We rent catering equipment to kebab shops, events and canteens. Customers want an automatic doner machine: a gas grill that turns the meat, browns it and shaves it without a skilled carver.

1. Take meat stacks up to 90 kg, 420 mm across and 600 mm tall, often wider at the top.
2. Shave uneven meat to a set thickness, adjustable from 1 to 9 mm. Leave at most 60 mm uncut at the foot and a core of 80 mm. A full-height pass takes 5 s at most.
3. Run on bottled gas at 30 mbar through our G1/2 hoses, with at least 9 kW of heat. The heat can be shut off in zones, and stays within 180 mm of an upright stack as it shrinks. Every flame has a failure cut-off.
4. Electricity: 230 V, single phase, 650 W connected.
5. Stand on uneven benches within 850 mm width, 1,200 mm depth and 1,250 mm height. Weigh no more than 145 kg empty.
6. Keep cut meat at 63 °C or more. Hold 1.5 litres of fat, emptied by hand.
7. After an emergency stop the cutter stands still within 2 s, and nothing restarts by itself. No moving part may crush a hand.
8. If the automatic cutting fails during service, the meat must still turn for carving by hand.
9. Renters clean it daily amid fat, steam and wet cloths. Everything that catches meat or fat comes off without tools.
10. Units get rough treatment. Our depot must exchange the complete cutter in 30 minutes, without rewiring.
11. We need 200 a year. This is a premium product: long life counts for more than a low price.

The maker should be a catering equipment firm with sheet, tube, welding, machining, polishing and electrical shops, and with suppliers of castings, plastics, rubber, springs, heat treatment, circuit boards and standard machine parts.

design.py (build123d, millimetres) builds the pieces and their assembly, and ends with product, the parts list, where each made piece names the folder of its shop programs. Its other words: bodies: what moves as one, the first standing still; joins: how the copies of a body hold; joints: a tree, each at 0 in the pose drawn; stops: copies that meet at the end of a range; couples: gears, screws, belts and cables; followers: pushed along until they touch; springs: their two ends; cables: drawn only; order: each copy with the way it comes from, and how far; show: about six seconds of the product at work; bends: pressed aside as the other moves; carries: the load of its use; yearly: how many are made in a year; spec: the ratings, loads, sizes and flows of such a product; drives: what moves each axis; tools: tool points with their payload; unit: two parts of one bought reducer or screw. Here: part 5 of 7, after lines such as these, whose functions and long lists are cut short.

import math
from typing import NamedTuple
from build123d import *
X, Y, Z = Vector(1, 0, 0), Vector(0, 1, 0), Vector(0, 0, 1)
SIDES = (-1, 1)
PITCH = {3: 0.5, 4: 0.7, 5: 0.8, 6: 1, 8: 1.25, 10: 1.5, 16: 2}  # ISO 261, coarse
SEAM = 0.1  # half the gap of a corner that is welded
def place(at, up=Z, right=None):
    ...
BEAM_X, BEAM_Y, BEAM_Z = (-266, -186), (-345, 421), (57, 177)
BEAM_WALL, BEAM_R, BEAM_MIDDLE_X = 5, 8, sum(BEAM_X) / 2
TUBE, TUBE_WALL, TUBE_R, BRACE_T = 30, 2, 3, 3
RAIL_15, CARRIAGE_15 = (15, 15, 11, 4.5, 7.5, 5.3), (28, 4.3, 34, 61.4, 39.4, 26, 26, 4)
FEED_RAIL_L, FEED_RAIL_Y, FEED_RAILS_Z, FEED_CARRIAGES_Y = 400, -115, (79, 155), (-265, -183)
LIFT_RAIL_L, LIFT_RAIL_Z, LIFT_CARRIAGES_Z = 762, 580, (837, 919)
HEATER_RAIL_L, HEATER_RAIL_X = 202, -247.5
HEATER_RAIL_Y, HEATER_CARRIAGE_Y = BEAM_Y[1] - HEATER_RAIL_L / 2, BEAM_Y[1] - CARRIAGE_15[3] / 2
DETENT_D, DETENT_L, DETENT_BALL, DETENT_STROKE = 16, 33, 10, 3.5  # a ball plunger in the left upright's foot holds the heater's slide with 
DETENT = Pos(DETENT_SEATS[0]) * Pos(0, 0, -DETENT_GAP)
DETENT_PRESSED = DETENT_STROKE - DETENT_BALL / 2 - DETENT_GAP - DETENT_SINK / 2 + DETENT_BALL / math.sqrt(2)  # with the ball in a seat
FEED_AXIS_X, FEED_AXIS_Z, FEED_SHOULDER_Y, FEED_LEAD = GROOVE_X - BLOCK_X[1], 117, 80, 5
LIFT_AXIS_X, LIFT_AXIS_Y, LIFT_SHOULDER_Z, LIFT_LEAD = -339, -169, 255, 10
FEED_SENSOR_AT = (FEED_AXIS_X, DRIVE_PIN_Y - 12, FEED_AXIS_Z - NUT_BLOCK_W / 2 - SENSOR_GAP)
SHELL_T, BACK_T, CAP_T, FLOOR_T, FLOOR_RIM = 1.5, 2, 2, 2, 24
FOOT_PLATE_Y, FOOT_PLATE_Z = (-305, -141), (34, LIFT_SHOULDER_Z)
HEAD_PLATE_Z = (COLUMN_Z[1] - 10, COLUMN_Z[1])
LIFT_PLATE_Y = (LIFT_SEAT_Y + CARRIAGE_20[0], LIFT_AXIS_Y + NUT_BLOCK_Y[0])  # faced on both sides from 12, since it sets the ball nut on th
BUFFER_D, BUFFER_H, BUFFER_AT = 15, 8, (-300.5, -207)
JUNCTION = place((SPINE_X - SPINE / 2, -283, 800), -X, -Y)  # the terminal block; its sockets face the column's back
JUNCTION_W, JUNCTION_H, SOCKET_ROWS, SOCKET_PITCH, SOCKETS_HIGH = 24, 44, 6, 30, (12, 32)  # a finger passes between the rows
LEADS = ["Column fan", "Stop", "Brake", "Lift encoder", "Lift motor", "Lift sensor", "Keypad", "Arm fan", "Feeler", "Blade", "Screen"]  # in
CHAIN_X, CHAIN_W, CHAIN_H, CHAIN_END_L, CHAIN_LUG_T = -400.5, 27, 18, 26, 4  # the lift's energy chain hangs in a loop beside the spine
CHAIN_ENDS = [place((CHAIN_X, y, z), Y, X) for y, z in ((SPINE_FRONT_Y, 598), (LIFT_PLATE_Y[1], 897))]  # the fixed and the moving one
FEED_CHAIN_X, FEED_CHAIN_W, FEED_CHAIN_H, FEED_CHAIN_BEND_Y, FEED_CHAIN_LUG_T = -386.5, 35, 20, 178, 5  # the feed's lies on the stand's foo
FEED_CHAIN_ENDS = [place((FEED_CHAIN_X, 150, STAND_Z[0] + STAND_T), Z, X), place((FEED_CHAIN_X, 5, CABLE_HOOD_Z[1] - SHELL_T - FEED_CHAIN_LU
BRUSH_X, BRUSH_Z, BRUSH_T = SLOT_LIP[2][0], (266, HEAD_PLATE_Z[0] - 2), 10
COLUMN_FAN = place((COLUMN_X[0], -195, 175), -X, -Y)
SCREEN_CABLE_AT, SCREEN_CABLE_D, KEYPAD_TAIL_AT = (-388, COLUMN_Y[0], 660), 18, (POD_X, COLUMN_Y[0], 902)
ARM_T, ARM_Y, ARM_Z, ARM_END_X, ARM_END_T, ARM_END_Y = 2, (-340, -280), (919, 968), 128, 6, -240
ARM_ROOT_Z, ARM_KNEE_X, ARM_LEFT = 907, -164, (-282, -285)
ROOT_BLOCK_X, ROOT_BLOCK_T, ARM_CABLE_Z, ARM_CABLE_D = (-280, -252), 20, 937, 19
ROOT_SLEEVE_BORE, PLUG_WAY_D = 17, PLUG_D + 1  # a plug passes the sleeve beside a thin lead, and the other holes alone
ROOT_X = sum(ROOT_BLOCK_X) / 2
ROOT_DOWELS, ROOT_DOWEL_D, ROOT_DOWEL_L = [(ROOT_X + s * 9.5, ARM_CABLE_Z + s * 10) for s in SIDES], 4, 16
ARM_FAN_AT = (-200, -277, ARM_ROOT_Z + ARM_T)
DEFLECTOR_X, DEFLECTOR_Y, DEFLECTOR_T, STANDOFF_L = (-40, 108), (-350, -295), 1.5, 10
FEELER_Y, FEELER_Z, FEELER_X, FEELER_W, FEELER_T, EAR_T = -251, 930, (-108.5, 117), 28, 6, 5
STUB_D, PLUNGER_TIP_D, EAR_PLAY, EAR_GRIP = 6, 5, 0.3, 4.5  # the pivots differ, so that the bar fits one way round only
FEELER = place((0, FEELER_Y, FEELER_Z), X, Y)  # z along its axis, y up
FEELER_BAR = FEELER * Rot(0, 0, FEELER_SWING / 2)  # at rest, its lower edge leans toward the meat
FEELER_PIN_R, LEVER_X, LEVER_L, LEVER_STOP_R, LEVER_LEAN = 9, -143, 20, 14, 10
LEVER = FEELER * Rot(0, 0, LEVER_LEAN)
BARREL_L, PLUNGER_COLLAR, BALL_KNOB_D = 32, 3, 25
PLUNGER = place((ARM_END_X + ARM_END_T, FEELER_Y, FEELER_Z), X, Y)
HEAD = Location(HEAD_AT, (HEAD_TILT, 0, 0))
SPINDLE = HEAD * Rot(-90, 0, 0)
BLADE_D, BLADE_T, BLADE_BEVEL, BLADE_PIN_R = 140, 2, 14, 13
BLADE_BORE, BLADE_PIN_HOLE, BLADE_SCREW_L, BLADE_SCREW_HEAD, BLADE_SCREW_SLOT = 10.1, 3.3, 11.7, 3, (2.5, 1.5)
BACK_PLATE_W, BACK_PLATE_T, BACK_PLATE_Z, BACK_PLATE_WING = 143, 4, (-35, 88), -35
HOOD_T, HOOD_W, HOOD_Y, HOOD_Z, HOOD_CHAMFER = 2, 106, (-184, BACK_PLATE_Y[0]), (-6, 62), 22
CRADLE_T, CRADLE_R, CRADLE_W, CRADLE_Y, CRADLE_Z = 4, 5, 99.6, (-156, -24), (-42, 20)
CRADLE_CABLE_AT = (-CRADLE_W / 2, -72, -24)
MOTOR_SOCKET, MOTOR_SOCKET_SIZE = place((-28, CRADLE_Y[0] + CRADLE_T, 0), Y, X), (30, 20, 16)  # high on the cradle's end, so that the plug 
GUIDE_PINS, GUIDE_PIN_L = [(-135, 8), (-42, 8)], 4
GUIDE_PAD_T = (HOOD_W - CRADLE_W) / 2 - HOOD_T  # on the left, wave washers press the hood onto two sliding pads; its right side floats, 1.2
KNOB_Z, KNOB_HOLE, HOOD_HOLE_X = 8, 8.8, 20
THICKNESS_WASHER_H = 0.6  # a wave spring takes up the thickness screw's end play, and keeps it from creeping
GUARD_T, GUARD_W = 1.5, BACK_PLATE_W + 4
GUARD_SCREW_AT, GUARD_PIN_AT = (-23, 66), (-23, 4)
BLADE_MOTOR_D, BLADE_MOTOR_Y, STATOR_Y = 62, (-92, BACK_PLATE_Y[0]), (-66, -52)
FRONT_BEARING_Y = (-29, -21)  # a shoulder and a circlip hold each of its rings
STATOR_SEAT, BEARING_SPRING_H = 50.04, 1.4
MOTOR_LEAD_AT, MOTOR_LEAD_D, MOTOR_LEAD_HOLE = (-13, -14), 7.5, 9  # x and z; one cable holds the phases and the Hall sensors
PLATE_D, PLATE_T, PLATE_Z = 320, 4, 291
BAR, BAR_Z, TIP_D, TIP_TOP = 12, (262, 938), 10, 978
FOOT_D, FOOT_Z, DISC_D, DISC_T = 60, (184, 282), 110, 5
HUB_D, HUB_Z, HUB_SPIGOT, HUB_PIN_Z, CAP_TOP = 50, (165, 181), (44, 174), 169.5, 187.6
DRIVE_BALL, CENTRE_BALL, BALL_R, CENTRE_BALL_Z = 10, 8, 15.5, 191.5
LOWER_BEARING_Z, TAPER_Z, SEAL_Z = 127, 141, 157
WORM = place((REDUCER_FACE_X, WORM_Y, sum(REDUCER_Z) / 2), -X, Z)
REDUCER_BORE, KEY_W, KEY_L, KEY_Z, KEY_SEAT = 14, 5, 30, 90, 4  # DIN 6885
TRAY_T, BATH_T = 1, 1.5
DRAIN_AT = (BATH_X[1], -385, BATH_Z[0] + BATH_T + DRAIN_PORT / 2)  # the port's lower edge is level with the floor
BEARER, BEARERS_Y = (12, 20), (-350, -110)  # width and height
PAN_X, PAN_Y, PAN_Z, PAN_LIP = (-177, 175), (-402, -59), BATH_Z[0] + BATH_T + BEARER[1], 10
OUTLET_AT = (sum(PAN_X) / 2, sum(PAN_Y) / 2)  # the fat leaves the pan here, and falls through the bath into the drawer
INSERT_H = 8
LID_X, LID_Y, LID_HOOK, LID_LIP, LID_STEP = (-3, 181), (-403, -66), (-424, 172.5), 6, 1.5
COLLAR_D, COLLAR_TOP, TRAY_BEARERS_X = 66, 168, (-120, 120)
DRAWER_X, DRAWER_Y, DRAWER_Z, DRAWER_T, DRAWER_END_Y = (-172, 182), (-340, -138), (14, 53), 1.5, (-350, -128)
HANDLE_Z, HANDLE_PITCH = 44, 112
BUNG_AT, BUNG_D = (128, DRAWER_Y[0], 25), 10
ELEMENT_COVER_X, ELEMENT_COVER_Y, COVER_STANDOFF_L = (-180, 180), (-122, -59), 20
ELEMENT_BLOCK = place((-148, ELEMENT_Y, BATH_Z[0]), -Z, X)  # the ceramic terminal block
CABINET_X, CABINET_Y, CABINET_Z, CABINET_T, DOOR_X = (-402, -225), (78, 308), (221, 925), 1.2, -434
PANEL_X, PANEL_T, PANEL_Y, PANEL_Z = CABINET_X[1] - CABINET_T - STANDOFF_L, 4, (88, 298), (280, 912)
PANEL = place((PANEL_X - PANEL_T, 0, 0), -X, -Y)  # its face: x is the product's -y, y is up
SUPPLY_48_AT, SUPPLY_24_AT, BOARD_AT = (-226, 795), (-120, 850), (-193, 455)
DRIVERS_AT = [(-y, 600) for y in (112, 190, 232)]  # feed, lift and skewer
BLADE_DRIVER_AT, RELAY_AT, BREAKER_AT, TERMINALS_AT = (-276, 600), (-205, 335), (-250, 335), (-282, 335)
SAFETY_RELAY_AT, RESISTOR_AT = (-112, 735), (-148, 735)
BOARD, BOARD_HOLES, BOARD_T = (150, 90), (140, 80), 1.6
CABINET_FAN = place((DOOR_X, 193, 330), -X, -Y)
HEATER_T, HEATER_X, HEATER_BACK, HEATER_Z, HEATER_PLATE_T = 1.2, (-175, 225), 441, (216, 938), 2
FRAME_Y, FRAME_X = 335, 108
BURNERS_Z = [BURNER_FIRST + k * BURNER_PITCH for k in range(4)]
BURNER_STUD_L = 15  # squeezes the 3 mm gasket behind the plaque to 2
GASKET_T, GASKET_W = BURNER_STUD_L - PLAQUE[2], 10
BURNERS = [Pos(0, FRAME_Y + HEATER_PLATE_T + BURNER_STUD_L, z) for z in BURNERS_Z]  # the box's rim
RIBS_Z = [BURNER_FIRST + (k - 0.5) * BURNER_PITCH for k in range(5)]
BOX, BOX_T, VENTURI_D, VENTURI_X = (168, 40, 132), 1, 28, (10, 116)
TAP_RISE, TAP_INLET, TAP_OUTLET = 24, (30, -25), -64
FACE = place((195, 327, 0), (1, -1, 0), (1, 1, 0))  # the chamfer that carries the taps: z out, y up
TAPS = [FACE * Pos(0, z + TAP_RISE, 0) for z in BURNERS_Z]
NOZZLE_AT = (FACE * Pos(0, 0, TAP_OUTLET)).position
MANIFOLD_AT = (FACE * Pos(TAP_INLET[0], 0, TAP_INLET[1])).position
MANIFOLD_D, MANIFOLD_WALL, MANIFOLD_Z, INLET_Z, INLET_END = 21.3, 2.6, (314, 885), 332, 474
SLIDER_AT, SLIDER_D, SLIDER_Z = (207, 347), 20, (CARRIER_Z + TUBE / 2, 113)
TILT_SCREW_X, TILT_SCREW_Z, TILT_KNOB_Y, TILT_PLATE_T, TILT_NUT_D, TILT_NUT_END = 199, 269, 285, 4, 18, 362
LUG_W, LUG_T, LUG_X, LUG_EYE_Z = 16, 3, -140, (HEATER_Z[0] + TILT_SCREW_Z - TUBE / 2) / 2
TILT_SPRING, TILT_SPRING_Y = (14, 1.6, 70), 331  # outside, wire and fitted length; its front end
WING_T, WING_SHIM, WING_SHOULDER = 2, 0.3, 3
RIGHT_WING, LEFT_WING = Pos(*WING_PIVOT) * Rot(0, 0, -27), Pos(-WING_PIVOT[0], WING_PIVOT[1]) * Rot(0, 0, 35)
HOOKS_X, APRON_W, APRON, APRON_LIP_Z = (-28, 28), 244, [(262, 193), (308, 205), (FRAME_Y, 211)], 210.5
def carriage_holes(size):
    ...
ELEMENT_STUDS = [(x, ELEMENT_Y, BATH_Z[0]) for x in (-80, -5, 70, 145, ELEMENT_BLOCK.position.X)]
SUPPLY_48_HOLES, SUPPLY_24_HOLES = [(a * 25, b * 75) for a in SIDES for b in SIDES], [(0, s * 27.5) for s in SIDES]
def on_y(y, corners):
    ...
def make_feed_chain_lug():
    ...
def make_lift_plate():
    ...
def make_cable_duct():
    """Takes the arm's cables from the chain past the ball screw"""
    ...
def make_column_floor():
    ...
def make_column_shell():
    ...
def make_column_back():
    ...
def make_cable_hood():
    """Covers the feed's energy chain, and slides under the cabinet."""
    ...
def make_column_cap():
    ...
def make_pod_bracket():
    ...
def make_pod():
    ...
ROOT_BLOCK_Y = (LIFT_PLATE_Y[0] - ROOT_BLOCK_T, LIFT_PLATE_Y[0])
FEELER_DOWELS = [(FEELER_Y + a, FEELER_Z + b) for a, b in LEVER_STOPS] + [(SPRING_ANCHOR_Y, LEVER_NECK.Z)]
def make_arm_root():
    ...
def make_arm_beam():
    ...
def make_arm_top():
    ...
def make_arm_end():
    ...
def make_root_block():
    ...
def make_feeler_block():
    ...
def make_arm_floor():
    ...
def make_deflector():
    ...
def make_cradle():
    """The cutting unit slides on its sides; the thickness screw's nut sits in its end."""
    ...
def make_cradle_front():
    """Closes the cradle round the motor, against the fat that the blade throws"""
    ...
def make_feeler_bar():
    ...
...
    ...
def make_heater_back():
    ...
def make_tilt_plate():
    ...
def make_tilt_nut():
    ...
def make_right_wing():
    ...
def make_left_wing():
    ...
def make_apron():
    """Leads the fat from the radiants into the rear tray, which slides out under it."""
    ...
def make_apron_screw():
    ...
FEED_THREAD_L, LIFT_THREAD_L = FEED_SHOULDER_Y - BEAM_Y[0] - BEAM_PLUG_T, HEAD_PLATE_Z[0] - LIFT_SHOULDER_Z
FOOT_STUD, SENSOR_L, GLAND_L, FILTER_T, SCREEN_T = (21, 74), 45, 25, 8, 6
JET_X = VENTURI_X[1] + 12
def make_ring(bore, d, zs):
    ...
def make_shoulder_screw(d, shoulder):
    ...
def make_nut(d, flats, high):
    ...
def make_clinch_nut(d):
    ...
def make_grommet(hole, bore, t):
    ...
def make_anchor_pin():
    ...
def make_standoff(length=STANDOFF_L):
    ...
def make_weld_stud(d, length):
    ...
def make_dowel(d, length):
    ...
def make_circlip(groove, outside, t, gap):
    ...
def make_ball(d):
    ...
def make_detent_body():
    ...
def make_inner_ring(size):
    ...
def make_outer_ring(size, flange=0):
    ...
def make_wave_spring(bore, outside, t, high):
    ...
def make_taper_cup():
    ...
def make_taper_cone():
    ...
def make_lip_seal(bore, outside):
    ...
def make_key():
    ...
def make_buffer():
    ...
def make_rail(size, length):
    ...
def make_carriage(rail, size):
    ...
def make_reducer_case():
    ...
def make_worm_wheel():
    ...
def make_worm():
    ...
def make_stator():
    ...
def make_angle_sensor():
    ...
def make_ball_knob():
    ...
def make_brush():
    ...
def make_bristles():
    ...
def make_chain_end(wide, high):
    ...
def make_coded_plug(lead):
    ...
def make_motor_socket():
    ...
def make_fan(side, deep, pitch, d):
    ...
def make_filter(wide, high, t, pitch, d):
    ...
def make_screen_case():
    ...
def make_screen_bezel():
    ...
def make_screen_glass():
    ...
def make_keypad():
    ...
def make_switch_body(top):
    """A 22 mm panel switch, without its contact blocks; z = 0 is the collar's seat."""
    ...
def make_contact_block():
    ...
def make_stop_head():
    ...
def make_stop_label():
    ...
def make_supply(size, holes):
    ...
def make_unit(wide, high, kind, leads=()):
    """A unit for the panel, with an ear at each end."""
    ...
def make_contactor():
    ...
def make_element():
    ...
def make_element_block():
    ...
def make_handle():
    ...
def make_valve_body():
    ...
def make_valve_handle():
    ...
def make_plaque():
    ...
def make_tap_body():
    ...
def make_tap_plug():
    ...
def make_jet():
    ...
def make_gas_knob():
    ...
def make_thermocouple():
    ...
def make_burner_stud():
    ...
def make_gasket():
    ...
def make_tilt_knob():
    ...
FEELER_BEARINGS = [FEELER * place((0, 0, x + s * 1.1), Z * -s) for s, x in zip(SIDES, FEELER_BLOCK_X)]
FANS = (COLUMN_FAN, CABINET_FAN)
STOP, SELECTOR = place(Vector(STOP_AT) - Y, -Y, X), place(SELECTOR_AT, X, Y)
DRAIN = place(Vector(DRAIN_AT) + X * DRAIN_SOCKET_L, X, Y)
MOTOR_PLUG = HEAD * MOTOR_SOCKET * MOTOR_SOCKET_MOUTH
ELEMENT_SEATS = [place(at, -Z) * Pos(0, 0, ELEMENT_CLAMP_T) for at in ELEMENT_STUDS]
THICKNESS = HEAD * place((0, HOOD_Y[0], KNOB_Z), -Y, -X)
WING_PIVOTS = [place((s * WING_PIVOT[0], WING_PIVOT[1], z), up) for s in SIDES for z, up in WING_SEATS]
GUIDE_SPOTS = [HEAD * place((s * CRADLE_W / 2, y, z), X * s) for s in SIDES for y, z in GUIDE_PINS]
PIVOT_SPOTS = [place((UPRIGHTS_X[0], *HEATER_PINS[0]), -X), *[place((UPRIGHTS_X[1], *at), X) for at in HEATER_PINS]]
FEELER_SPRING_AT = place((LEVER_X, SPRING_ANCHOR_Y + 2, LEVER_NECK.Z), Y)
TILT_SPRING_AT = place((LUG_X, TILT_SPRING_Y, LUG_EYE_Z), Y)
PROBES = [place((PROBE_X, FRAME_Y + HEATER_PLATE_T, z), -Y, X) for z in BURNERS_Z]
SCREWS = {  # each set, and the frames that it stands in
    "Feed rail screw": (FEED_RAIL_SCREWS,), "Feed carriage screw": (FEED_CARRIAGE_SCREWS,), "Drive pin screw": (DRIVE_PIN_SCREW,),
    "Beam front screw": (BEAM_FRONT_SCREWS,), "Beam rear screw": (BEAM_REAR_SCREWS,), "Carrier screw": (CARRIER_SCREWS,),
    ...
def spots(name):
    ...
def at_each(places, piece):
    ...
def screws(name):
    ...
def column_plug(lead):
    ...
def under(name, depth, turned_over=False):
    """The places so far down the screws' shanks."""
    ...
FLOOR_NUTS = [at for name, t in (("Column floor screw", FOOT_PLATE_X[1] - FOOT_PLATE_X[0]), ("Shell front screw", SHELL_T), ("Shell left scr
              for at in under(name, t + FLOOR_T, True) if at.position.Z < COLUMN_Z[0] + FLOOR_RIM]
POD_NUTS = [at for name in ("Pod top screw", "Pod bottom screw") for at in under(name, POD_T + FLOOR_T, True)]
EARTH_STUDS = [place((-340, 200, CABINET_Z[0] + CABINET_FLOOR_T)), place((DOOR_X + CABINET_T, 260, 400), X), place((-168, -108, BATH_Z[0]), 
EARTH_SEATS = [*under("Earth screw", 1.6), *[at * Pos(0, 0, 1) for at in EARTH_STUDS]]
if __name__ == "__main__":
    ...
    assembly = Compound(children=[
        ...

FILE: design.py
        *at_each(CHAIN_ENDS, make_chain_end(CHAIN_W, CHAIN_H)),  # Chain end
        *at_each(FEED_CHAIN_ENDS, make_chain_end(FEED_CHAIN_W, FEED_CHAIN_H)),  # Feed chain end
        FEED_CHAIN_ENDS[1] * make_feed_chain_lug(),  # Feed chain lug-1
        make_lift_plate(),  # Lift plate-1
        make_cable_duct(),  # Cable duct-1
        make_column_floor(),  # Column floor-1
        *at_each(FLOOR_NUTS, make_clinch_nut(4)),  # Floor nut
        make_column_shell(),  # Column shell-1
        place(SCREEN_CABLE_AT, -Y) * make_grommet(SCREEN_CABLE_D, 14, SHELL_T),  # Shell grommet-1
        make_column_back(),  # Column back-1
        make_cable_hood(),  # Cable hood-1
        make_column_cap(),  # Column cap-1
        make_pod_bracket(),  # Pod bracket-1
        *at_each(POD_NUTS, make_clinch_nut(4)),  # Pod nut

        make_pod(),  # Pod-1
        *at_each([place((*BUFFER_AT, FOOT_PLATE_Z[1])), place((*BUFFER_AT, HEAD_PLATE_Z[0]), -Z)], make_buffer()),  # Buffer
        *at_each(under("Shell right screw", SHELL_T + STANDOFF_L), make_standoff()),  # Shell standoff
        make_brush(),  # Slot brush-1
        make_bristles(),  # Slot bristles-1
        make_screen_case(),  # Screen case-1
        make_screen_bezel(),  # Screen bezel-1
        make_screen_glass(),  # Screen glass-1
        make_keypad(),  # Keypad-1
        STOP * make_switch_body(11),  # Stop body-1
        STOP * make_contact_block(),  # Stop contacts-1
        STOP * make_stop_head(),  # Stop head-1
        STOP * make_stop_label(),  # Stop label-1
        STOP * Pos(0, 0, -1 - SHELL_T) * make_ring(22, 29, (-6, 0)),  # Stop nut-1
        *at_each([at * Pos(0, 0, -t) * Rot(180, 0, 0) for at, t in zip(FANS, (SHELL_T, CABINET_T))], make_fan(80, 25, 71.5, 4)),  # Fan
        COLUMN_FAN * make_filter(110, 93, FILTER_T, 71.5, 4),  # Column filter-1
        CABINET_FAN * make_filter(120, 115, FILTER_T, 71.5, 4),  # Cabinet filter-1
        JUNCTION * make_unit(JUNCTION_W, JUNCTION_H, "junction", LEADS),  # Column terminals-1
        column_plug("Column fan"),  # Column fan plug-1
        column_plug("Stop"),  # Stop plug-1
        column_plug("Brake"),  # Brake plug-1
        column_plug("Lift encoder"),  # Lift encoder plug-1
        column_plug("Lift motor"),  # Lift motor plug-1
        column_plug("Lift sensor"),  # Lift sensor plug-1
        column_plug("Keypad"),  # Keypad plug-1
        column_plug("Arm fan"),  # Arm fan plug-1
        column_plug("Feeler"),  # Feeler plug-1
        column_plug("Blade"),  # Blade plug-1
        column_plug("Screen"),  # Screen plug-1

        make_arm_root(),  # Arm root-1
        make_arm_beam(),  # Arm beam-1
        make_arm_top(),  # Arm top-1
        make_arm_end(),  # Arm end-1
        make_root_block(),  # Root block-1
        *at_each([place(at, Y) for at in on_y(ROOT_BLOCK_Y[1] - 10, ROOT_DOWELS)], make_dowel(ROOT_DOWEL_D, ROOT_DOWEL_L)),  # Root dowel
        place((ROOT_X, 0, ARM_CABLE_Z), Y) * make_ring(ROOT_SLEEVE_BORE, ARM_CABLE_D, (ROOT_BLOCK_Y[0], LIFT_PLATE_Y[1])),  # Root sleeve-1
        make_feeler_block(),  # Feeler block-1
        make_arm_floor(),  # Arm floor-1
        make_deflector(),  # Deflector-1
        *at_each(under("Deflector screw", DEFLECTOR_T + STANDOFF_L), make_standoff()),  # Deflector standoff
        *at_each(under("Deflector screw", DEFLECTOR_T + STANDOFF_L + ARM_T, True), make_clinch_nut(4)),  # Deflector nut
        HEAD * make_cradle(),  # Cradle-1
        HEAD * make_cradle_front(),  # Cradle front-1
        HEAD * place((0, CRADLE_Y[0] + CRADLE_T, KNOB_Z), Y) * make_clinch_nut(6),  # Thickness nut-1
        HEAD * place(X * CRADLE_T + CRADLE_CABLE_AT, X) * make_grommet(PLUG_WAY_D, 8, CRADLE_T),  # Cradle grommet-1
        HEAD * MOTOR_SOCKET * make_motor_socket(),  # Motor socket-1
        MOTOR_PLUG * make_coded_plug("Blade"),  # Motor plug-1
        Pos(*ARM_FAN_AT) * make_fan(40, 10, 32, 3),  # Arm fan-1
        place((*ARM_FAN_AT[:2], ARM_ROOT_Z), -Z) * make_filter(42, 42, 4, 32, 3),  # Arm filter-1
        make_angle_sensor(),  # Angle sensor-1
        FEELER_BAR * make_feeler_bar(),  # Feeler bar-1
        FEELER_BAR * Pos(0, 0, FEELER_X[0] - EAR_T) * make_feeler_ear(),  # Feeler ear-1
        FEELER_BAR * Pos(0, 0, FEELER_X[1]) * make_plunger_ear(),  # Plunger ear-1
        FEELER_BAR * make_feeler_shaft(),  # Feeler shaft-1
        LEVER * make_feeler_collar(),  # Feeler collar-1
        *at_each(FEELER_BEARINGS, make_inner_ring("688")),  # Feeler bearing inner
        *at_each(FEELER_BEARINGS, make_outer_ring("688", 1.1)),  # Feeler bearing outer
        FEELER_BAR * Pos(-FEELER_PIN_R, 0, FEELER_X[0] - EAR_T + EAR_GRIP - 10) * make_dowel(4, 10),  # Feeler pin-1
        LEVER * place((0, LEVER_L + 4, LEVER_X), -Y) * make_anchor_pin(),  # Lever pin-1
        *at_each([place((LEVER_X - 4, *at), X) for at in FEELER_DOWELS[:2]], make_dowel(4, 20)),  # Feeler dowel
        place((LEVER_X - 4, *FEELER_DOWELS[2]), X) * make_anchor_pin(),  # Spring anchor-1
        FEELER * Pos(0, 0, LEVER_X - 8) * make_dowel(8, 3),  # Feeler magnet-1
        FEELER_SPRING_AT * make_feeler_spring(),  # Feeler spring-1
        PLUNGER * make_plunger_barrel(),  # Plunger barrel-1
        PLUNGER * make_plunger_pin(),  # Plunger pin-1
        PLUNGER * Pos(0, 0, PLUNGER_COLLAR) * make_plunger_spring(),  # Plunger spring-1
        PLUNGER * Pos(0, 0, BARREL_L) * make_ball_knob(),  # Ball knob-1

        HEAD * make_hood(),  # Hood-1
        HEAD * make_hood_end(),  # Hood end-1
        HEAD * make_back_plate(),  # Back plate-1
        HEAD * make_guard(),  # Guard-1
        *at_each([HEAD * place((s * GUARD_W / 2, *GUARD_SCREW_AT), X * s) for s in SIDES], make_guard_screw()),  # Guard screw
        *at_each([HEAD * place((s * (BACK_PLATE_W / 2 - BACK_PLATE_T), *GUARD_PIN_AT), X * s) for s in SIDES], make_dowel(5, 8)),  # Guard pin
        *at_each(GUIDE_SPOTS, make_shoulder_screw(4, GUIDE_PIN_L)),  # Guide pin
        *at_each(GUIDE_SPOTS[:2], make_ring(5.3, 10, (0, GUIDE_PAD_T))),  # Guide pad
        *at_each([at * Pos(0, 0, GUIDE_PAD_T + HOOD_T) for at in GUIDE_SPOTS[:2]], make_ring(5.3, 10, (0, 0.5))),  # Guide washer
        THICKNESS * Pos(0, 0, -HOOD_T - THICKNESS_WASHER_H) * make_wave_spring(8.2, 14, 0.15, THICKNESS_WASHER_H),  # Thickness washer-1
        THICKNESS * make_thickness_screw(),  # Thickness screw-1
        THICKNESS * Pos(0, 0, -HOOD_T - THICKNESS_WASHER_H - 0.7) * make_circlip(6, 12, 0.7, 5.2),  # Thickness clip-1
        SPINDLE * make_motor_housing(),  # Motor housing-1
        SPINDLE * make_end_shield(),  # End shield-1
        SPINDLE * Pos(MOTOR_LEAD_AT[0], -MOTOR_LEAD_AT[1], BLADE_MOTOR_Y[0] - 4) * make_ring(MOTOR_LEAD_D, MOTOR_LEAD_HOLE - 0.1, (0, 12)),  # Motor sleeve-1
        SPINDLE * make_spindle(),  # Spindle-1
        SPINDLE * make_stator(),  # Blade stator-1
        SPINDLE * make_ring(26.03, 33.8, STATOR_Y),  # Blade rotor-1
        SPINDLE * Pos(0, 0, FRONT_BEARING_Y[0]) * make_inner_ring("6001"),  # Front bearing inner-1
        SPINDLE * Pos(0, 0, FRONT_BEARING_Y[0]) * make_outer_ring("6001"),  # Front bearing outer-1
        SPINDLE * Pos(0, 0, FRONT_BEARING_Y[0] - 1.2) * make_circlip(23.6, 29.4, 1.2, 6),  # Housing circlip-1
        SPINDLE * Pos(0, 0, FRONT_BEARING_Y[1]) * make_circlip(11.5, 14.9, 1, 2.6),  # Spindle circlip-1
        SPINDLE * Pos(0, 0, BLADE_MOTOR_Y[0]) * make_inner_ring("6000"),  # Rear bearing inner-1
        SPINDLE * Pos(0, 0, BLADE_MOTOR_Y[0]) * make_outer_ring("6000"),  # Rear bearing outer-1
        SPINDLE * Pos(0, 0, BLADE_MOTOR_Y[0] - BEARING_SPRING_H) * make_wave_spring(21.4, 25.6, 0.3, BEARING_SPRING_H),  # Bearing spring-1
        SPINDLE * Pos(0, 0, -17) * make_lip_seal(12, 22),  # Spindle seal-1
        SPINDLE * make_blade_hub(),  # Blade hub-1
        SPINDLE * Pos(BLADE_PIN_R, 0, -8.3) * make_dowel(3, 8),  # Blade pin-1
        SPINDLE * make_blade(),  # Blade-1
        SPINDLE * make_blade_screw(),  # Blade screw-1

        make_reducer_case(),  # Reducer case-1
        make_worm_wheel(),  # Worm wheel-1
        WORM * make_worm(),  # Worm-1
        make_skewer_housing(),  # Skewer housing-1
        make_skewer_shaft(),  # Skewer shaft-1
        Pos(KEY_SEAT, 0, KEY_Z) * make_key(),  # Shaft key-1
        Pos(0, 0, TAPER_Z) * make_taper_cup(),  # Taper bearing cup-1
        Pos(0, 0, TAPER_Z) * make_taper_cone(),  # Taper bearing cone-1
        Pos(0, 0, LOWER_BEARING_Z) * make_inner_ring("6003"),  # Lower bearing inner-1
        Pos(0, 0, LOWER_BEARING_Z) * make_outer_ring("6003"),  # Lower bearing outer-1
        Pos(0, 0, LOWER_BEARING_Z - 1) * make_circlip(16.2, 20.8, 1, 3.3),  # Shaft circlip-1
        Pos(0, 0, SEAL_Z) * make_lip_seal(25, 40),  # Skewer seal-1
        make_hub(),  # Hub-1
        place((-22.5, 0, HUB_PIN_Z), X) * make_dowel(5, 45),  # Hub pin-1
        make_hub_cap(),  # Hub cap-1
        *at_each([Pos(s * BALL_R, 0, HUB_Z[1] + DRIVE_BALL / 2) for s in SIDES], make_ball(DRIVE_BALL)),  # Drive ball
        Pos(0, 0, CENTRE_BALL_Z) * make_ball(CENTRE_BALL),  # Centre ball-1
        make_skewer_foot(),  # Skewer foot-1
        Pos(0, 0, FOOT_Z[1]) * make_skewer_disc(),  # Skewer disc-1
        make_skewer_bar(),  # Skewer bar-1
        Pos(0, 0, BAR_Z[1]) * make_skewer_tip(),  # Skewer tip-1
        Pos(0, 0, PLATE_Z - PLATE_T) * make_meat_plate(),  # Meat plate-1

        make_bath(),  # Bath-1
        make_bath_bracket(),  # Bath bracket-1
        make_bracket_pad(),  # Bracket pad-1
        place(DRAIN_AT, X, Y) * make_drain_socket(),  # Drain socket-1
        Pos(*OUTLET_AT) * make_standpipe(),  # Standpipe-1
        DRAIN * make_valve_body(),  # Drain valve-1
        DRAIN * make_valve_handle(),  # Drain handle-1
        *at_each([Pos(0, y, PAN_Z - BEARER[1]) for y in BEARERS_Y], make_pan_bearer()),  # Pan bearer
        *at_each([Pos(0, y) * Rot(0, 0, a) for y, a in zip(DRAWER_Y, (0, 180))], make_drawer_rail()),  # Drawer rail
        make_element(),  # Warming element-1
        make_element_clamp(),  # Element clamp-1
        *at_each([place(at, -Z) for at in ELEMENT_STUDS], make_weld_stud(4, 16)),  # Weld stud
        ELEMENT_BLOCK * make_element_block(),  # Element block-1
        *at_each(ELEMENT_SEATS, make_ring(4.3, 9, (0, 0.8))),  # Element washer
        *at_each([at * Pos(0, 0, 0.8) for at in ELEMENT_SEATS], make_nut(4, 7, 3.2)),  # Element nut
        *at_each(under("Element cover screw", TRAY_T + COVER_STANDOFF_L), make_standoff(COVER_STANDOFF_L)),  # Cover standoff
        make_element_cover(),  # Element cover-1
        make_drawer(),  # Drawer-1
        make_drawer_front(),  # Drawer front-1
        make_drawer_back(),  # Drawer back-1
        place(BUNG_AT, -Y) * make_grommet(BUNG_D, 0, TRAY_T),  # Drawer bung-1
        place((DRAWER_X[1] + DRAWER_T, sum(DRAWER_Y) / 2, HANDLE_Z), X, Y) * make_handle(),  # Drawer handle-1
        make_pan(),  # Pan-1
        Pos(*OUTLET_AT) * make_pan_spout(),  # Pan spout-1
        Pos(0, 0, PAN_Z + TRAY_T) * make_strainer(),  # Strainer-1
        Pos(0, 0, PAN_Z + TRAY_T + INSERT_H) * make_plain_tray(),  # Plain tray-1
        *at_each([Pos(-LID_STEP * k, LID_STEP * k, TRAY_T * k) for k in range(2)], make_upper_tray()),  # Upper tray
        make_oil_shield(),  # Oil shield-1
        make_rear_tray(),  # Rear tray-1
        make_tray_collar(),  # Tray collar-1
        *at_each([Pos(x + s * (BRACE_T + 0.5), 0) for s, x in zip(SIDES, TRAY_BEARERS_X)], make_tray_lug()),  # Tray lug

        make_cabinet(),  # Cabinet-1
        make_cabinet_floor(),  # Cabinet floor-1
        make_cabinet_top(),  # Cabinet top-1
        make_cabinet_door(),  # Cabinet door-1
        *at_each(under("Door screw", 2 * CABINET_T + SEAM, True), make_clinch_nut(4)),  # Door nut
        PANEL * make_panel(),  # Panel-1
        *at_each(under("Panel screw", CABINET_T + STANDOFF_L), make_standoff()),  # Panel standoff
        *at_each(under("Board screw", BOARD_T + STANDOFF_L), make_standoff()),  # Board standoff
        PANEL * Pos(*BOARD_AT, STANDOFF_L) * make_main_board(),  # Main board-1
        PANEL * Pos(*SUPPLY_48_AT) * make_supply((115, 215, 30), SUPPLY_48_HOLES),  # Drive supply-1
        PANEL * Pos(*SUPPLY_24_AT) * make_supply((30, 99, 82), SUPPLY_24_HOLES),  # Control supply-1
        *at_each([PANEL * Pos(*at) for at in DRIVERS_AT], make_unit(34, 75, "driver")),  # Stepper driver
        PANEL * Pos(*BLADE_DRIVER_AT) * make_unit(33, 70, "driver"),  # Blade driver-1
        PANEL * Pos(*RELAY_AT) * make_unit(45, 23, "relay"),  # Element relay-1
        PANEL * Pos(*BREAKER_AT) * make_unit(36, 70, "breaker"),  # Circuit breaker-1
        PANEL * Pos(*TERMINALS_AT) * make_unit(24, 70, "terminals"),  # Panel terminals-1
        PANEL * Pos(*SAFETY_RELAY_AT) * make_unit(22.5, 100, "terminals"),  # Safety relay-1
        PANEL * Pos(*RESISTOR_AT) * make_unit(30, 16, "relay"),  # Brake resistor-1
        *at_each(EARTH_STUDS, make_weld_stud(5, 10)),  # Earth stud
        *at_each(EARTH_SEATS, make_ring(5.3, 10, (0, 0.6))),  # Earth washer
        *at_each([at * Pos(0, 0, 0.6) for at in EARTH_SEATS], make_ring(5.3, 10, (0, 1))),  # Earth terminal
        *at_each([*under("Earth screw", 1.6 + PANEL_T, True), *[at * Pos(0, 0, 1.6) for at in EARTH_SEATS[1:]]], make_nut(5, 8, 4.7)),  # Earth nut
        make_contactor(),  # Contactor-1

        place((HEATER_RAIL_X, HEATER_RAIL_Y, BEAM_Z[1]), Z, Y) * make_rail(RAIL_15, HEATER_RAIL_L),  # Heater rail-1
        place((HEATER_RAIL_X, HEATER_CARRIAGE_Y, BEAM_Z[1]), Z, Y) * make_carriage(RAIL_15, CARRIAGE_15),  # Heater carriage-1
        make_left_upright(),  # Left upright-1
        make_right_upright(),  # Right upright-1
        DETENT * make_detent_body(),  # Detent body-1
        DETENT * Pos(0, 0, DETENT_STROKE - DETENT_PRESSED - DETENT_BALL / 2) * make_ball(DETENT_BALL),  # Detent ball-1
        make_heater_tie(),  # Heater tie-1
        make_tilt_keeper(),  # Tilt keeper-1
        Pos(LUG_X, TILT_SPRING_Y, HEATER_Z[0]) * make_spring_lug(),  # Spring lug-1
        Pos(LUG_X, TILT_SPRING_Y + TILT_SPRING[2], TILT_SCREW_Z - TUBE / 2) * Rot(180, 0, 0) * make_spring_lug(),  # Spring lug-2
        TILT_SPRING_AT * make_tilt_spring(),  # Tilt spring-1
        Pos(*SLIDER_AT, SLIDER_Z[0]) * make_slider(),  # Slider-1
        *at_each(PIVOT_SPOTS, make_shoulder_screw(5, 2.5)),  # Heater pin
        make_right_cheek(),  # Right cheek-1
        make_left_cheek(),  # Left cheek-1
        make_burner_frame(),  # Burner frame-1
        make_heater_top(),  # Heater top-1
        make_heater_bottom(),  # Heater bottom-1
        make_heater_back(),  # Heater back-1
        *at_each(under("Heater back screw", 2 * HEATER_T, True), make_clinch_nut(4)),  # Heater back nut
        *at_each([Pos(0, FRAME_Y, z) for z in RIBS_Z], make_burner_rib()),  # Burner rib
        *at_each([Pos(x, 0) for x in HOOKS_X], make_hook()),  # Hook
        make_apron(),  # Apron-1
        *at_each(under("Apron screw", HEATER_T + HEATER_PLATE_T, True), make_clinch_nut(4)),  # Apron nut
        *at_each(under("Burner screw", BOX_T + BURNER_STUD_L), make_burner_stud()),  # Burner stud
        *at_each([at * Pos(0, -GASKET_T) for at in BURNERS], make_plaque()),  # Ceramic plaque
        *at_each(BURNERS, make_gasket()),  # Burner gasket
        *at_each(BURNERS, make_burner_box()),  # Burner box
        *at_each([place((0, NOZZLE_AT.Y, z + TAP_RISE), X) for z in BURNERS_Z], make_venturi()),  # Venturi
        *at_each(PROBES, make_thermocouple()),  # Thermocouple
        *at_each([at * Pos(0, 0, HEATER_PLATE_T) for at in PROBES], make_nut(4, 7, 2.2)),  # Thermocouple nut
        Pos(MANIFOLD_AT) * Rot(0, 0, 90) * make_manifold(),  # Manifold-1
        *at_each([Pos(MANIFOLD_AT) * place((0, 0, z), Z * s) for s, z in zip(SIDES, MANIFOLD_Z)], make_manifold_cap()),  # Manifold cap
        place(MANIFOLD_AT + Z * INLET_Z, Y) * make_gas_inlet(),  # Gas inlet-1
        make_inlet_bracket(),  # Inlet bracket-1
        *at_each(under("Inlet screw", BRACE_T + HEATER_T, True), make_clinch_nut(4)),  # Inlet nut
        *at_each([at * place((TAP_INLET[0], 0, TAP_INLET[1]), -X) for at in TAPS], make_tap_boss()),  # Tap boss
        *at_each(TAPS, make_tap_body()),  # Gas tap
        *at_each(TAPS, make_tap_plug()),  # Tap plug
        *at_each(TAPS, make_gas_knob()),  # Gas knob
        *at_each([place((JET_X, NOZZLE_AT.Y, z + TAP_RISE), -X) for z in BURNERS_Z], make_jet()),  # Gas jet
        FACE * make_tilt_plate(),  # Tilt plate-1
        Pos(TILT_SCREW_X, 0, TILT_SCREW_Z) * make_tilt_nut(),  # Tilt nut-1
        place((TILT_SCREW_X, TILT_KNOB_Y, TILT_SCREW_Z), -Y, X) * make_tilt_knob(),  # Tilt knob-1
        LEFT_WING * make_left_wing(),  # Left wing-1
        RIGHT_WING * make_right_wing(),  # Right wing-1
        *at_each(WING_PIVOTS, make_shoulder_screw(5, WING_SHOULDER)),  # Wing pin
        *at_each([at * Pos(0, 0, -HEATER_PLATE_T - 2.5) for at in WING_PIVOTS], make_nut(5, 8, 2.5)),  # Wing pin nut
        *at_each([at * Pos(0, 0, WING_SHOULDER - 0.5) for at in WING_PIVOTS], make_ring(6.4, 12, (0, 0.5))),  # Wave washer
        *at_each(WING_PIVOTS, make_ring(6.1, 12, (0, WING_SHIM))),  # Wing shim

        *screws("Feed rail screw"),  # Feed rail screw
        *screws("Feed carriage screw"),  # Feed carriage screw
        *screws("Drive pin screw"),  # Drive pin screw
        *screws("Beam front screw"),  # Beam front screw
        *screws("Beam rear screw"),  # Beam rear screw
        *screws("Carrier screw"),  # Carrier screw
        *screws("Heater rail screw"),  # Heater rail screw
        *screws("Heater carriage screw"),  # Heater carriage screw
        *screws("Heater stop screw"),  # Heater stop screw
        *at_each(spots("Cover screw"), make_guard_screw()),  # Cover screw
        *screws("Stand screw"),  # Stand screw
        *screws("Post screw"),  # Post screw
        *screws("Bracket screw"),  # Bracket screw
        *screws("Housing screw"),  # Housing screw
        *screws("Hub screw"),  # Hub screw
        *screws("Bath side screw"),  # Bath side screw
        *screws("Bath rear screw"),  # Bath rear screw
        *screws("Handle screw"),  # Handle screw
        *screws("Feed block screw"),  # Feed block screw
        *screws("Lift block screw"),  # Lift block screw
        *screws("Retainer screw"),  # Retainer screw
        *screws("Motor screw"),  # Motor screw
        *screws("Worm screw"),  # Worm screw
        *screws("Ball nut screw"),  # Ball nut screw
        *screws("Nut block screw"),  # Nut block screw
        *screws("Lift rail screw"),  # Lift rail screw
        *screws("Lift carriage screw"),  # Lift carriage screw
        *screws("Column floor screw"),  # Column floor screw
        *screws("Shell front screw"),  # Shell front screw
        *screws("Shell right screw"),  # Shell right screw
        *screws("Shell left screw"),  # Shell left screw
        *screws("Column back screw"),  # Column back screw
        *screws("Brush screw"),  # Brush screw
        *screws("Column cap screw"),  # Column cap screw
        *screws("Column cap bolt"),  # Column cap bolt
        *screws("Pod top screw"),  # Pod top screw
        *screws("Pod bottom screw"),  # Pod bottom screw
        *screws("Screen screw"),  # Screen screw
        *screws("Fan screw"),  # Fan screw
        *screws("Junction screw"),  # Junction screw
        *screws("Arm screw"),  # Arm screw
        *screws("Arm floor screw"),  # Arm floor screw
        *screws("Arm fan screw"),  # Arm fan screw
        *screws("Angle sensor screw"),  # Angle sensor screw
        *at_each(spots("Deflector screw"), make_guard_screw()),  # Deflector screw
        *screws("Lever screw"),  # Lever screw
        *screws("Blade motor screw"),  # Blade motor screw
        *screws("End shield screw"),  # End shield screw
        *screws("Cabinet screw"),  # Cabinet screw
        *screws("Panel screw"),  # Panel screw
        *screws("Contactor screw"),  # Contactor screw
        *screws("Door screw"),  # Door screw
        *screws("Supply screw"),  # Supply screw
        *screws("Unit screw"),  # Unit screw
        *screws("Board screw"),  # Board screw
        *screws("Earth screw"),  # Earth screw
        *screws("Burner screw"),  # Burner screw
        *screws("Tap screw"),  # Tap screw
        *screws("Tilt plate screw"),  # Tilt plate screw
        *at_each(spots("Apron screw"), make_apron_screw()),  # Apron screw
        *screws("Heater back screw"),  # Heater back screw
        *screws("Slider screw"),  # Slider screw
        *screws("Inlet screw"),  # Inlet screw
        *screws("Chain screw"),  # Chain screw
        *screws("Duct screw"),  # Duct screw
        *screws("Motor socket screw"),  # Motor socket screw
        *screws("Element cover screw"),  # Element cover screw
        *screws("Feed chain screw"),  # Feed chain screw
        *screws("Bath bracket screw"),  # Bath bracket screw
    ])

# ---------------------------------------------------------------- product

STAINLESS, STEEL, BLACK = "stainless steel", "ground steel", "black plastic"

COUNT = {name: len(spots(name)) for name in SCREWS} | {name: count for count, names in {
    2: "Tray bearer, Cover bracket, Carrier washer, Feed rail, Lift carriage, Motor block, Bearing retainer, Nut block, Floating bearing inner, Floating bearing outer, Screw circlip, Bearing nut, Coupling, "
       "Home sensor, Sensor nut, Buffer, Fan, Feeler dowel, Feeler bearing inner, Feeler bearing outer, Guard screw, Guard pin, Drive ball, Pan bearer, Drawer rail, Upper tray, Hook, Manifold cap, "
       "Apron nut, Spring lug, Chain end, Root dowel, Cover standoff, Tray lug, Inlet nut, Guide pad, Guide washer, Feed chain end, Trunk gland, Trunk gland nut",
    3: "Stepper, Stepper shaft, Encoder, Shell standoff, Deflector standoff, Deflector nut, Stepper driver, Earth stud, Heater pin",
    4: "Feed carriage, Fixed bearing inner, Fixed bearing outer, Guide pin, Door nut, Board standoff, Ceramic plaque, Burner box, Venturi, Thermocouple, Gas tap, Tap plug, Gas knob, Gas jet, Wing pin, Wing pin nut, Wave washer, "
       "Wing shim, Pod nut, Earth washer, Earth terminal, Earth nut, Burner gasket, Thermocouple nut, Tap boss",
    5: "Levelling foot, Foot nut, Panel standoff, Burner rib, Weld stud, Element washer, Element nut",
    6: "Heater back nut", 8: "Floor nut", 10: "Cable gland, Gland nut", 16: "Burner stud"}.items() for name in names.split(", ")}


def each(names):
    """The copies in a list such as "Beam, Fan, Stepper-2, Motor screw-5-8"."""
    copies = []
    for name, *numbers in (item.split("-") for item in names.split(", ")):
        first, last = (int(numbers[0]), int(numbers[-1])) if numbers else (1, COUNT.get(name, 1))
        copies += [f"{name}-{k}" for k in range(first, last + 1)]
    return copies


def made(names, material="stainless steel 304", finish=STAINLESS, **more):
    return {name: {"folder": name.lower().replace(" ", "_"), "material": material, "finish": finish, **more} for name in names.split(", ")}


def standard(names, size, finish=STAINLESS, **more):
    return {name: {"bought": size, "finish": finish, **more} for name in names.split(", ")}


def bought(names, what, material, finish, grams, *threads, **more):
    return standard(names, what, finish, material=material, grams=grams, **({"threads": list(threads)} if threads else {}), **more)


def thread(d, start, end, male=False, pitch=None):
    """A thread between two points, or between two heights on the z axis."""
    start, end = ((0, 0, p) if isinstance(p, (int, float)) else tuple(p) for p in (start, end))
    return {"male": male, "d": d, "pitch": pitch or PITCH[d], "from": start, "to": end}


def tapped(screws, start, end):
    return [thread(screws.d, Vector(at) + screws.way * start, Vector(at) + screws.way * end) for at in screws.places]


def carriage_threads(size):
    return [thread(size[7], (*at, size[0]), (*at, size[0] - size[7] - 1)) for at in carriage_holes(size)]


def join(how, one, others):
    return [[a, b, how] for a in each(one) for b in each(others)]


def pairs(how, ones, others):
    return [[a, b, how] for a, b in zip(each(ones), each(others))]


def way(frame, local=Z):
    return tuple((frame * Pos(local)).position - frame.position)


def point(frame, *local):
    return tuple((frame * Pos(*local)).position)


def hinge(name, on, moves, frame, **more):
    return {"name": name, "type": "hinge", "on": on, "moves": moves, "at": point(frame), "axis": way(frame), **more}


def slide(name, on, moves, at, axis, travel, **more):
    return {"name": name, "type": "slide", "on": on, "moves": moves, "at": tuple(at), "axis": tuple(axis), "range": travel, **more}


def put(names, side=Z, travel=60, **more):
    return [{"put": [names] if names[0] == "@" else each(names), "from": tuple(side), "travel": travel, **more}]


def lead_in(names, *moves, **more):
    """The moves lead from its place outward."""
    return [{"put": [names] if names[0] == "@" else each(names), "path": [tuple(move) for move in moves], **more}]


def one_by_one(names, side=Z, travel=60):
    return [step for copy in each(names) for step in put(copy, side, travel)]


def put_at(names, frames, travel=30):
    """Each copy comes down its frame's z axis."""
    return [step for copy, frame in zip(each(names), frames) for step in put(copy, way(frame), travel)]


def fasten(*names):
    """Screws go in along their shanks, those of one direction together."""
    steps = {}
    for copy in each(", ".join(names)):
        name, number = copy.split("-")
        side = tuple(round(c, 6) + 0 for c in way(spots(name)[int(number) - 1]))
        steps.setdefault((name, side), {"put": [], "from": side, "travel": SCREWS[name][0].length + 2})["put"].append(copy)
    return list(steps.values())


def group(name, steps, side=None, travel=None, **more):
    return [{"group": name, "steps": steps}, *(put("@" + name, side, travel, **more) if side else [])]


def foot(k):
    return group(f"foot {k}", [*put(f"Levelling foot-{k}"), *put(f"Foot nut-{k}", Z, 30)], -Z, 60)


def earth(k):
    """An earth stud, and what is screwed onto it."""
    return [step for name in (f"Earth stud-{k}", f"Earth washer-{k + 1}", f"Earth terminal-{k + 1}", f"Earth nut-{k + 1}") for step in put(name, way(EARTH_STUDS[k - 1]), 15)]


def screw_drive(k, name, axis, nut_travel):
    """The steps that build a ball screw drive aside. The floating bearing is pressed on by its inner ring while the bare screw stands on the anvil."""
    out, four, two = Vector(way(axis)), f"{4 * k - 3}-{4 * k}", (2 * k - 1, 2 * k)
    screw = [*put(f"{name} ball screw, {name} ball nut"), *put(f"Floating bearing inner-{k}, Floating bearing outer-{k}", out), *put(f"Screw circlip-{k}", out),
             *put(f"Nut block-{k}", -out, nut_travel), *fasten(f"Ball nut screw-{four}")]
    return [*put(f"Motor block-{k}"), *[step for n in two for step in put(f"Fixed bearing inner-{n}, Fixed bearing outer-{n}", out, 30)],
            *put(f"Bearing retainer-{k}", out), *fasten(f"Retainer screw-{four}"), *group(f"{name.lower()} nut", screw, out, 80),
            *put(f"Bearing nut-{k}", -out, 80), *put(f"Coupling-{k}", -out), *put(f"Stepper-{k}, Stepper shaft-{k}, Encoder-{k}" + ", Lift brake" * (k == 2), -out), *fasten(f"Motor screw-{four}")]


def cable(d, *through, finish="black rubber"):
    """Each point is (body, place, direction)."""
    return {"d": d, "finish": finish, "through": [[body, tuple(at), tuple(Vector(along))] for body, at, along in through]}


STEPPER = "closed-loop stepper motor NEMA 23, 56 x 76, D shaft 8, 1.9 N m, 48 V 2.8 A, with encoder and optional 24 V 1 N m spring brake"
REDUCER, BLADE_MOTOR = "worm reducer size 35, 60:1, 30 N m, bore 14, NEMA 23 flange", "frameless torque motor 50 x 14, bore 26, 0.42 N m, 48 V 4.4 A, Hall sensors"
FEED_GUIDE, LIFT_GUIDE, HEATER_GUIDE = (f"profile rail and carriage {size}, standard, {length} long" for size, length in ((20, FEED_RAIL_L), (20, LIFT_RAIL_L), (15, HEATER_RAIL_L)))
FEED_SCREW, LIFT_SCREW = (f"ball screw and nut 16 x {lead}, thread {length} long" for lead, length in ((FEED_LEAD, FEED_THREAD_L), (LIFT_LEAD, LIFT_THREAD_L)))
STOP_BUTTON, SELECTOR_SWITCH = "emergency stop switch, mushroom 40, for a 22 mm hole, 2 NC, 10 A", "selector switch with a red handle, for a 22 mm hole, 1 NO and 1 NC, 10 A"
SCREEN_UNIT, GAS_TAP, DRAIN_VALVE = "touch screen 4.3 inch, 24 V 5 W, RS-485", "gas tap M8x1 with jet holder, flame failure, spindle 6, 3 kW", "mini ball valve G3/8, bore 8, male and female, T handle"
PROBE = "thermocouple for a flame failure tap, M4 with its nut, bent tip"
BRUSH, CHAIN = f"strip brush, {BRUSH_Z[1] - BRUSH_Z[0]} long, with a tapped holder", "energy chain 10 x 20 inside, radius 48, 470 long between its ends, snaps open, with end brackets and tie combs"
FEED_CHAIN, BALL_PLUNGER = "energy chain 15 x 25 inside, radius 60, 375 long, snaps open, with end brackets and tie combs", "ball plunger M16 x 33, socket, stainless, 50 to 110 N, with thread lock"
PLUGS = [f"{lead} plug" for lead in LEADS]
TAPER_BEARING, FLANGED_BEARING = "tapered roller bearing 30203 J2", "flanged ball bearing F688, 8 x 16 x 5, sealed, stainless"
CLINCH_STEEL = "hardened stainless steel A286"  # clinch nuts of the kind that is made for stainless sheet
BLADE_AXIS = Vector(way(SPINDLE))
TILT_TURNS = 5700  # degrees of the tilt screw for the whole tilt
LID_TILT = 4.4  # the upper trays' front is lifted so far, and they are drawn out from under the rear tray

PIECES = {
    **made("Beam", threads=[thread(8, (*FEED_SENSOR_AT[:2], BEAM_Z[0]), (*FEED_SENSOR_AT[:2], BEAM_Z[0] + BEAM_WALL), pitch=1)]),
    **made("Beam plug, Beam front, Beam rear, Cross member, Cross end, Cross foot, Tray bearer, Cover bracket, Feed cover, Carrier side, Carrier back, Carrier flange, Carrier cap, Foot pad, "
           "Cabinet stand, Post, Post foot, Post gusset, Post top, Top bracket, Bearing retainer, Spine, Column foot, Column head, Sensor lug, Lift plate, Column floor, Column shell, Column back, "
           "Cable hood, Column cap, Pod bracket, Pod, Arm root, Arm beam, Arm top, Arm end, Root block, Feeler block, Arm floor, Deflector, Cradle, Feeler bar, Feeler ear, Plunger ear, Plunger barrel, Hood, Hood end, Guard, "
           "Skewer housing, Skewer foot, Skewer disc, Meat plate, Bath, Drain socket, Pan bearer, Drawer rail, Element cover, Drawer, Drawer front, Drawer back, Pan, Strainer, Plain tray, Upper tray, "
           "Oil shield, Rear tray, Tray collar, Cabinet, Cabinet floor, Cabinet top, Cabinet door, Left upright, Right upright, Heater tie, Spring lug, Right cheek, Left cheek, "
           "Burner frame, Heater top, Heater bottom, Heater back, Burner rib, Hook, Apron, Burner box, Venturi, Manifold, Manifold cap, Gas inlet, Tilt plate, Tilt nut, Left wing, Right wing, "
           "Stand rib, Chain lug, Chain guide, Cable duct, Standpipe, Pan spout, Tray lug, Tilt keeper, Inlet bracket"),
    **made("Back plate", threads=[thread(4, (s * BACK_PLATE_W / 2, *GUARD_SCREW_AT), (s * (BACK_PLATE_W / 2 - BACK_PLATE_T), *GUARD_SCREW_AT)) for s in SIDES]),
    **made("Tap boss", threads=[thread(8, 7.5, 15.5, pitch=1)]),
    **made("Skewer bar", threads=[thread(6, BAR_Z[1], BAR_Z[1] - 14)]),
    **made("Drive pin, Feeler shaft, Feeler collar, Plunger pin, Blade hub, Skewer shaft, Hub, Hub cap", "stainless steel 303"),
    **made("Guard screw", "stainless steel 303", threads=[thread(4, -6, 0, True)]),
    **made("Blade screw", "stainless steel 303", threads=[thread(6, BLADE_SCREW_HEAD - BLADE_SCREW_L, 0, True)]),
    **made("Skewer tip", "stainless steel 303", threads=[thread(6, -12, 0, True)]),
    **made("Spindle", "stainless steel 303", threads=[thread(6, 0, -10)]),
    **made("Thickness screw", "stainless steel 303", threads=[thread(6, -44, -10, True)]),
    **made("Blade", "stainless steel 420", STEEL),
    **made("Motor block, Nut block, Motor housing, End shield, Element clamp", "aluminium 6061-T6", "aluminium"),
    **made("Panel", "aluminium 5052-H32", "aluminium"),
    **made("Slider", "acetal (POM)", "light grey plastic"),
    **made("Feeler spring, Plunger spring, Tilt spring", "stainless spring steel 301"),
    **made("Main board", "FR4", "green"),
    **made("Cradle front, Feed chain lug, Bath bracket, Bracket pad"),
    # Screws in the drives, the arm and the blade's motor go in with medium threadlocker, save the hand screws, and gas threads with sealant
    **{name: {"bought": "{} M{}x{}".format(*kind[0][:3]), "finish": STAINLESS} for name, kind in SCREWS.items()},
    **made("Cover screw, Deflector screw, Apron screw", "stainless steel 303", threads=[thread(4, -6, 0, True)]),  # hand screws
    **standard("Carrier washer", "ISO7089 M8"), **standard("Drive washer", "ISO7089 M10"), **standard("Wave washer", "DIN137 M6"), **standard("Guide washer", "DIN137 M5"), **standard("Thickness clip", "DIN6799 6"),
    **standard("Element nut", "ISO4032 M4"), **standard("Earth nut", "ISO4032 M5"), **standard("Wing pin nut", "ISO4035 M5"), **standard("Thickness nut", "CLINCH M6", material=CLINCH_STEEL), **standard("Sensor nut", "ISO4035 M8x1"),
    **standard("Door nut, Floor nut, Pod nut, Deflector nut, Apron nut, Heater back nut, Inlet nut", "CLINCH M4", material=CLINCH_STEEL), **standard("Foot nut", "ISO4035 M10"), **standard("Element washer", "ISO7089 M4"),
    **standard("Feeler pin", "ISO2338 4x10"), **standard("Guard pin", "ISO2338 5x8"), **standard("Feeler dowel", "ISO2338 4x20"), **standard("Blade pin", "ISO2338 3x8"), **standard("Hub pin", "ISO2338 5x45"),
    **standard("Drive ball", "BALL 10"), **standard("Centre ball", "BALL 8"), **standard("Cable gland", "GLAND M16", "grey plastic"),
    **{f"{name} bearing {ring}": {"bought": f"BEARING {size}", "finish": STEEL} for name, size in (("Fixed", 6001), ("Floating", 6900), ("Front", 6001), ("Rear", 6000), ("Lower", 6003)) for ring in ("inner", "outer")},
    **bought("Feeler bearing inner", FLANGED_BEARING, "stainless steel 420", STEEL, 1.4), **bought("Feeler bearing outer", FLANGED_BEARING, "stainless steel 420", STEEL, 3),
    **bought("Taper bearing cup", TAPER_BEARING, "bearing steel 100Cr6", STEEL, 25), **bought("Taper bearing cone", TAPER_BEARING, "bearing steel 100Cr6", STEEL, 50),
    **bought("Skewer seal", "rotary shaft seal 25 x 40 x 7, type A, FKM", "rubber FKM", "black rubber", 12), **bought("Spindle seal", "rotary shaft seal 12 x 22 x 7, type A, FKM", "rubber FKM", "black rubber", 4),
    **bought("Screw circlip", "circlip DIN 471 for a 10 mm shaft", "spring steel", "blackened steel", 0.4, flexible=True), **bought("Shaft circlip", "circlip DIN 471 for a 17 mm shaft", "spring steel", "blackened steel", 0.8, flexible=True),
    **bought("Spindle circlip", "circlip DIN 471 for a 12 mm shaft", "spring steel", "blackened steel", 0.5, flexible=True), **bought("Housing circlip", "circlip DIN 472 for a 28 mm bore", "spring steel", "blackened steel", 1.8, flexible=True),
    **bought("Root dowel", f"hardened dowel pin ISO 8734, {ROOT_DOWEL_D} m6 x {ROOT_DOWEL_L}, stainless", "stainless steel 420", STEEL, 1.6), **bought("Root sleeve", f"nylon spacer sleeve {ROOT_SLEEVE_BORE} x {ARM_CABLE_D}, 30 long", "PA6", "white plastic", 2),
    **bought("Feeler magnet", "disc magnet 8 x 3, magnetised across its diameter, neodymium N35SH", "neodymium", "nickel", 1.1),
    **bought("Drive shim", "laminated shim ring 11 x 21, peels in steps of 0.05, stainless", "stainless steel 304", STAINLESS, 1),
    **bought("Detent body", BALL_PLUNGER, "stainless steel 303", STAINLESS, 39, thread(DETENT_D, -DETENT_L, 0, True)), **bought("Detent ball", BALL_PLUNGER, "stainless steel 420", STEEL, 4),
    **bought("Guide pad", "thrust washer 5.3 x 10 x 1.2, stainless back with a sliding layer", "stainless steel 316", STAINLESS, 0.5),
    **bought("Bearing spring", "wave spring washer for bearing 6000, 25.6 x 21.4 x 0.3, 40 N", "spring steel", STEEL, 0.4, flexible=True),
    **bought("Thickness washer", "wave spring washer 8 x 14 x 0.15, for 8 mm shaft, 25 N", "spring steel", STEEL, 0.1, flexible=True),
    **bought("Motor sleeve", "silicone sleeve 7.5 x 8.9, 12 long", "silicone", "black rubber", 0.2),
    **bought("Shaft key", "parallel key DIN6885 A 5 x 5 x 30, steel C45", "steel C45", STEEL, 6),
    **bought("Top bush", "flanged plain bush 10 x 12 x 4, flange 18, bronze, nickel-plated", "phosphor bronze", "nickel", 3),
    **bought("Levelling foot", "levelling foot M10 x 60, base 50, 350 kg", "PA6", BLACK, 62, thread(10, *FOOT_STUD, True)),
    **bought("Buffer", "rubber buffer 15 x 8 M4, one stud 6 mm", "rubber NR", "black rubber", 5, thread(4, -6, 0, True)),
    **bought("Shell standoff, Deflector standoff, Panel standoff, Board standoff", "male-female hexagon standoff M4 x 10 + 8, 7 across flats, stainless", "stainless steel 303", STAINLESS, 3.5, thread(4, -8, 0, True), thread(4, STANDOFF_L, 3)),
    **bought("Cover standoff", "male-female hexagon standoff M4 x 20 + 8, 7 across flats, stainless", "stainless steel 303", STAINLESS, 6.5, thread(4, -8, 0, True), thread(4, COVER_STANDOFF_L, COVER_STANDOFF_L - 7)),
    **bought("Guide pin", "shoulder screw 5 x 4, M4, low head, stainless", "stainless steel 303", STAINLESS, 3, thread(4, -4, 0, True)),
    **bought("Heater pin", "shoulder screw 6 x 2.5, M5, low head, stainless", "stainless steel 303", STAINLESS, 4, thread(5, -5, 0, True)),
    **bought("Wing pin", "shoulder screw 6 x 3, M5, low head, stainless", "stainless steel 303", STAINLESS, 4, thread(5, -5, 0, True)),
    **bought("Wing shim", "shim ring 6 x 12 x 0.3, brass, DIN 988", "brass", "brass", 0.2),
    **bought("Burner stud", "weld stud with a female thread M4, 6 x 15, ISO 13918 IT, stainless", "stainless steel 304", STAINLESS, 2.8, thread(4, BURNER_STUD_L, BURNER_STUD_L - 7)),
    **bought("Weld stud", "weld stud M4 x 16, ISO 13918 PT, stainless", "stainless steel 304", STAINLESS, 1.4, thread(4, 2, 16, True)),
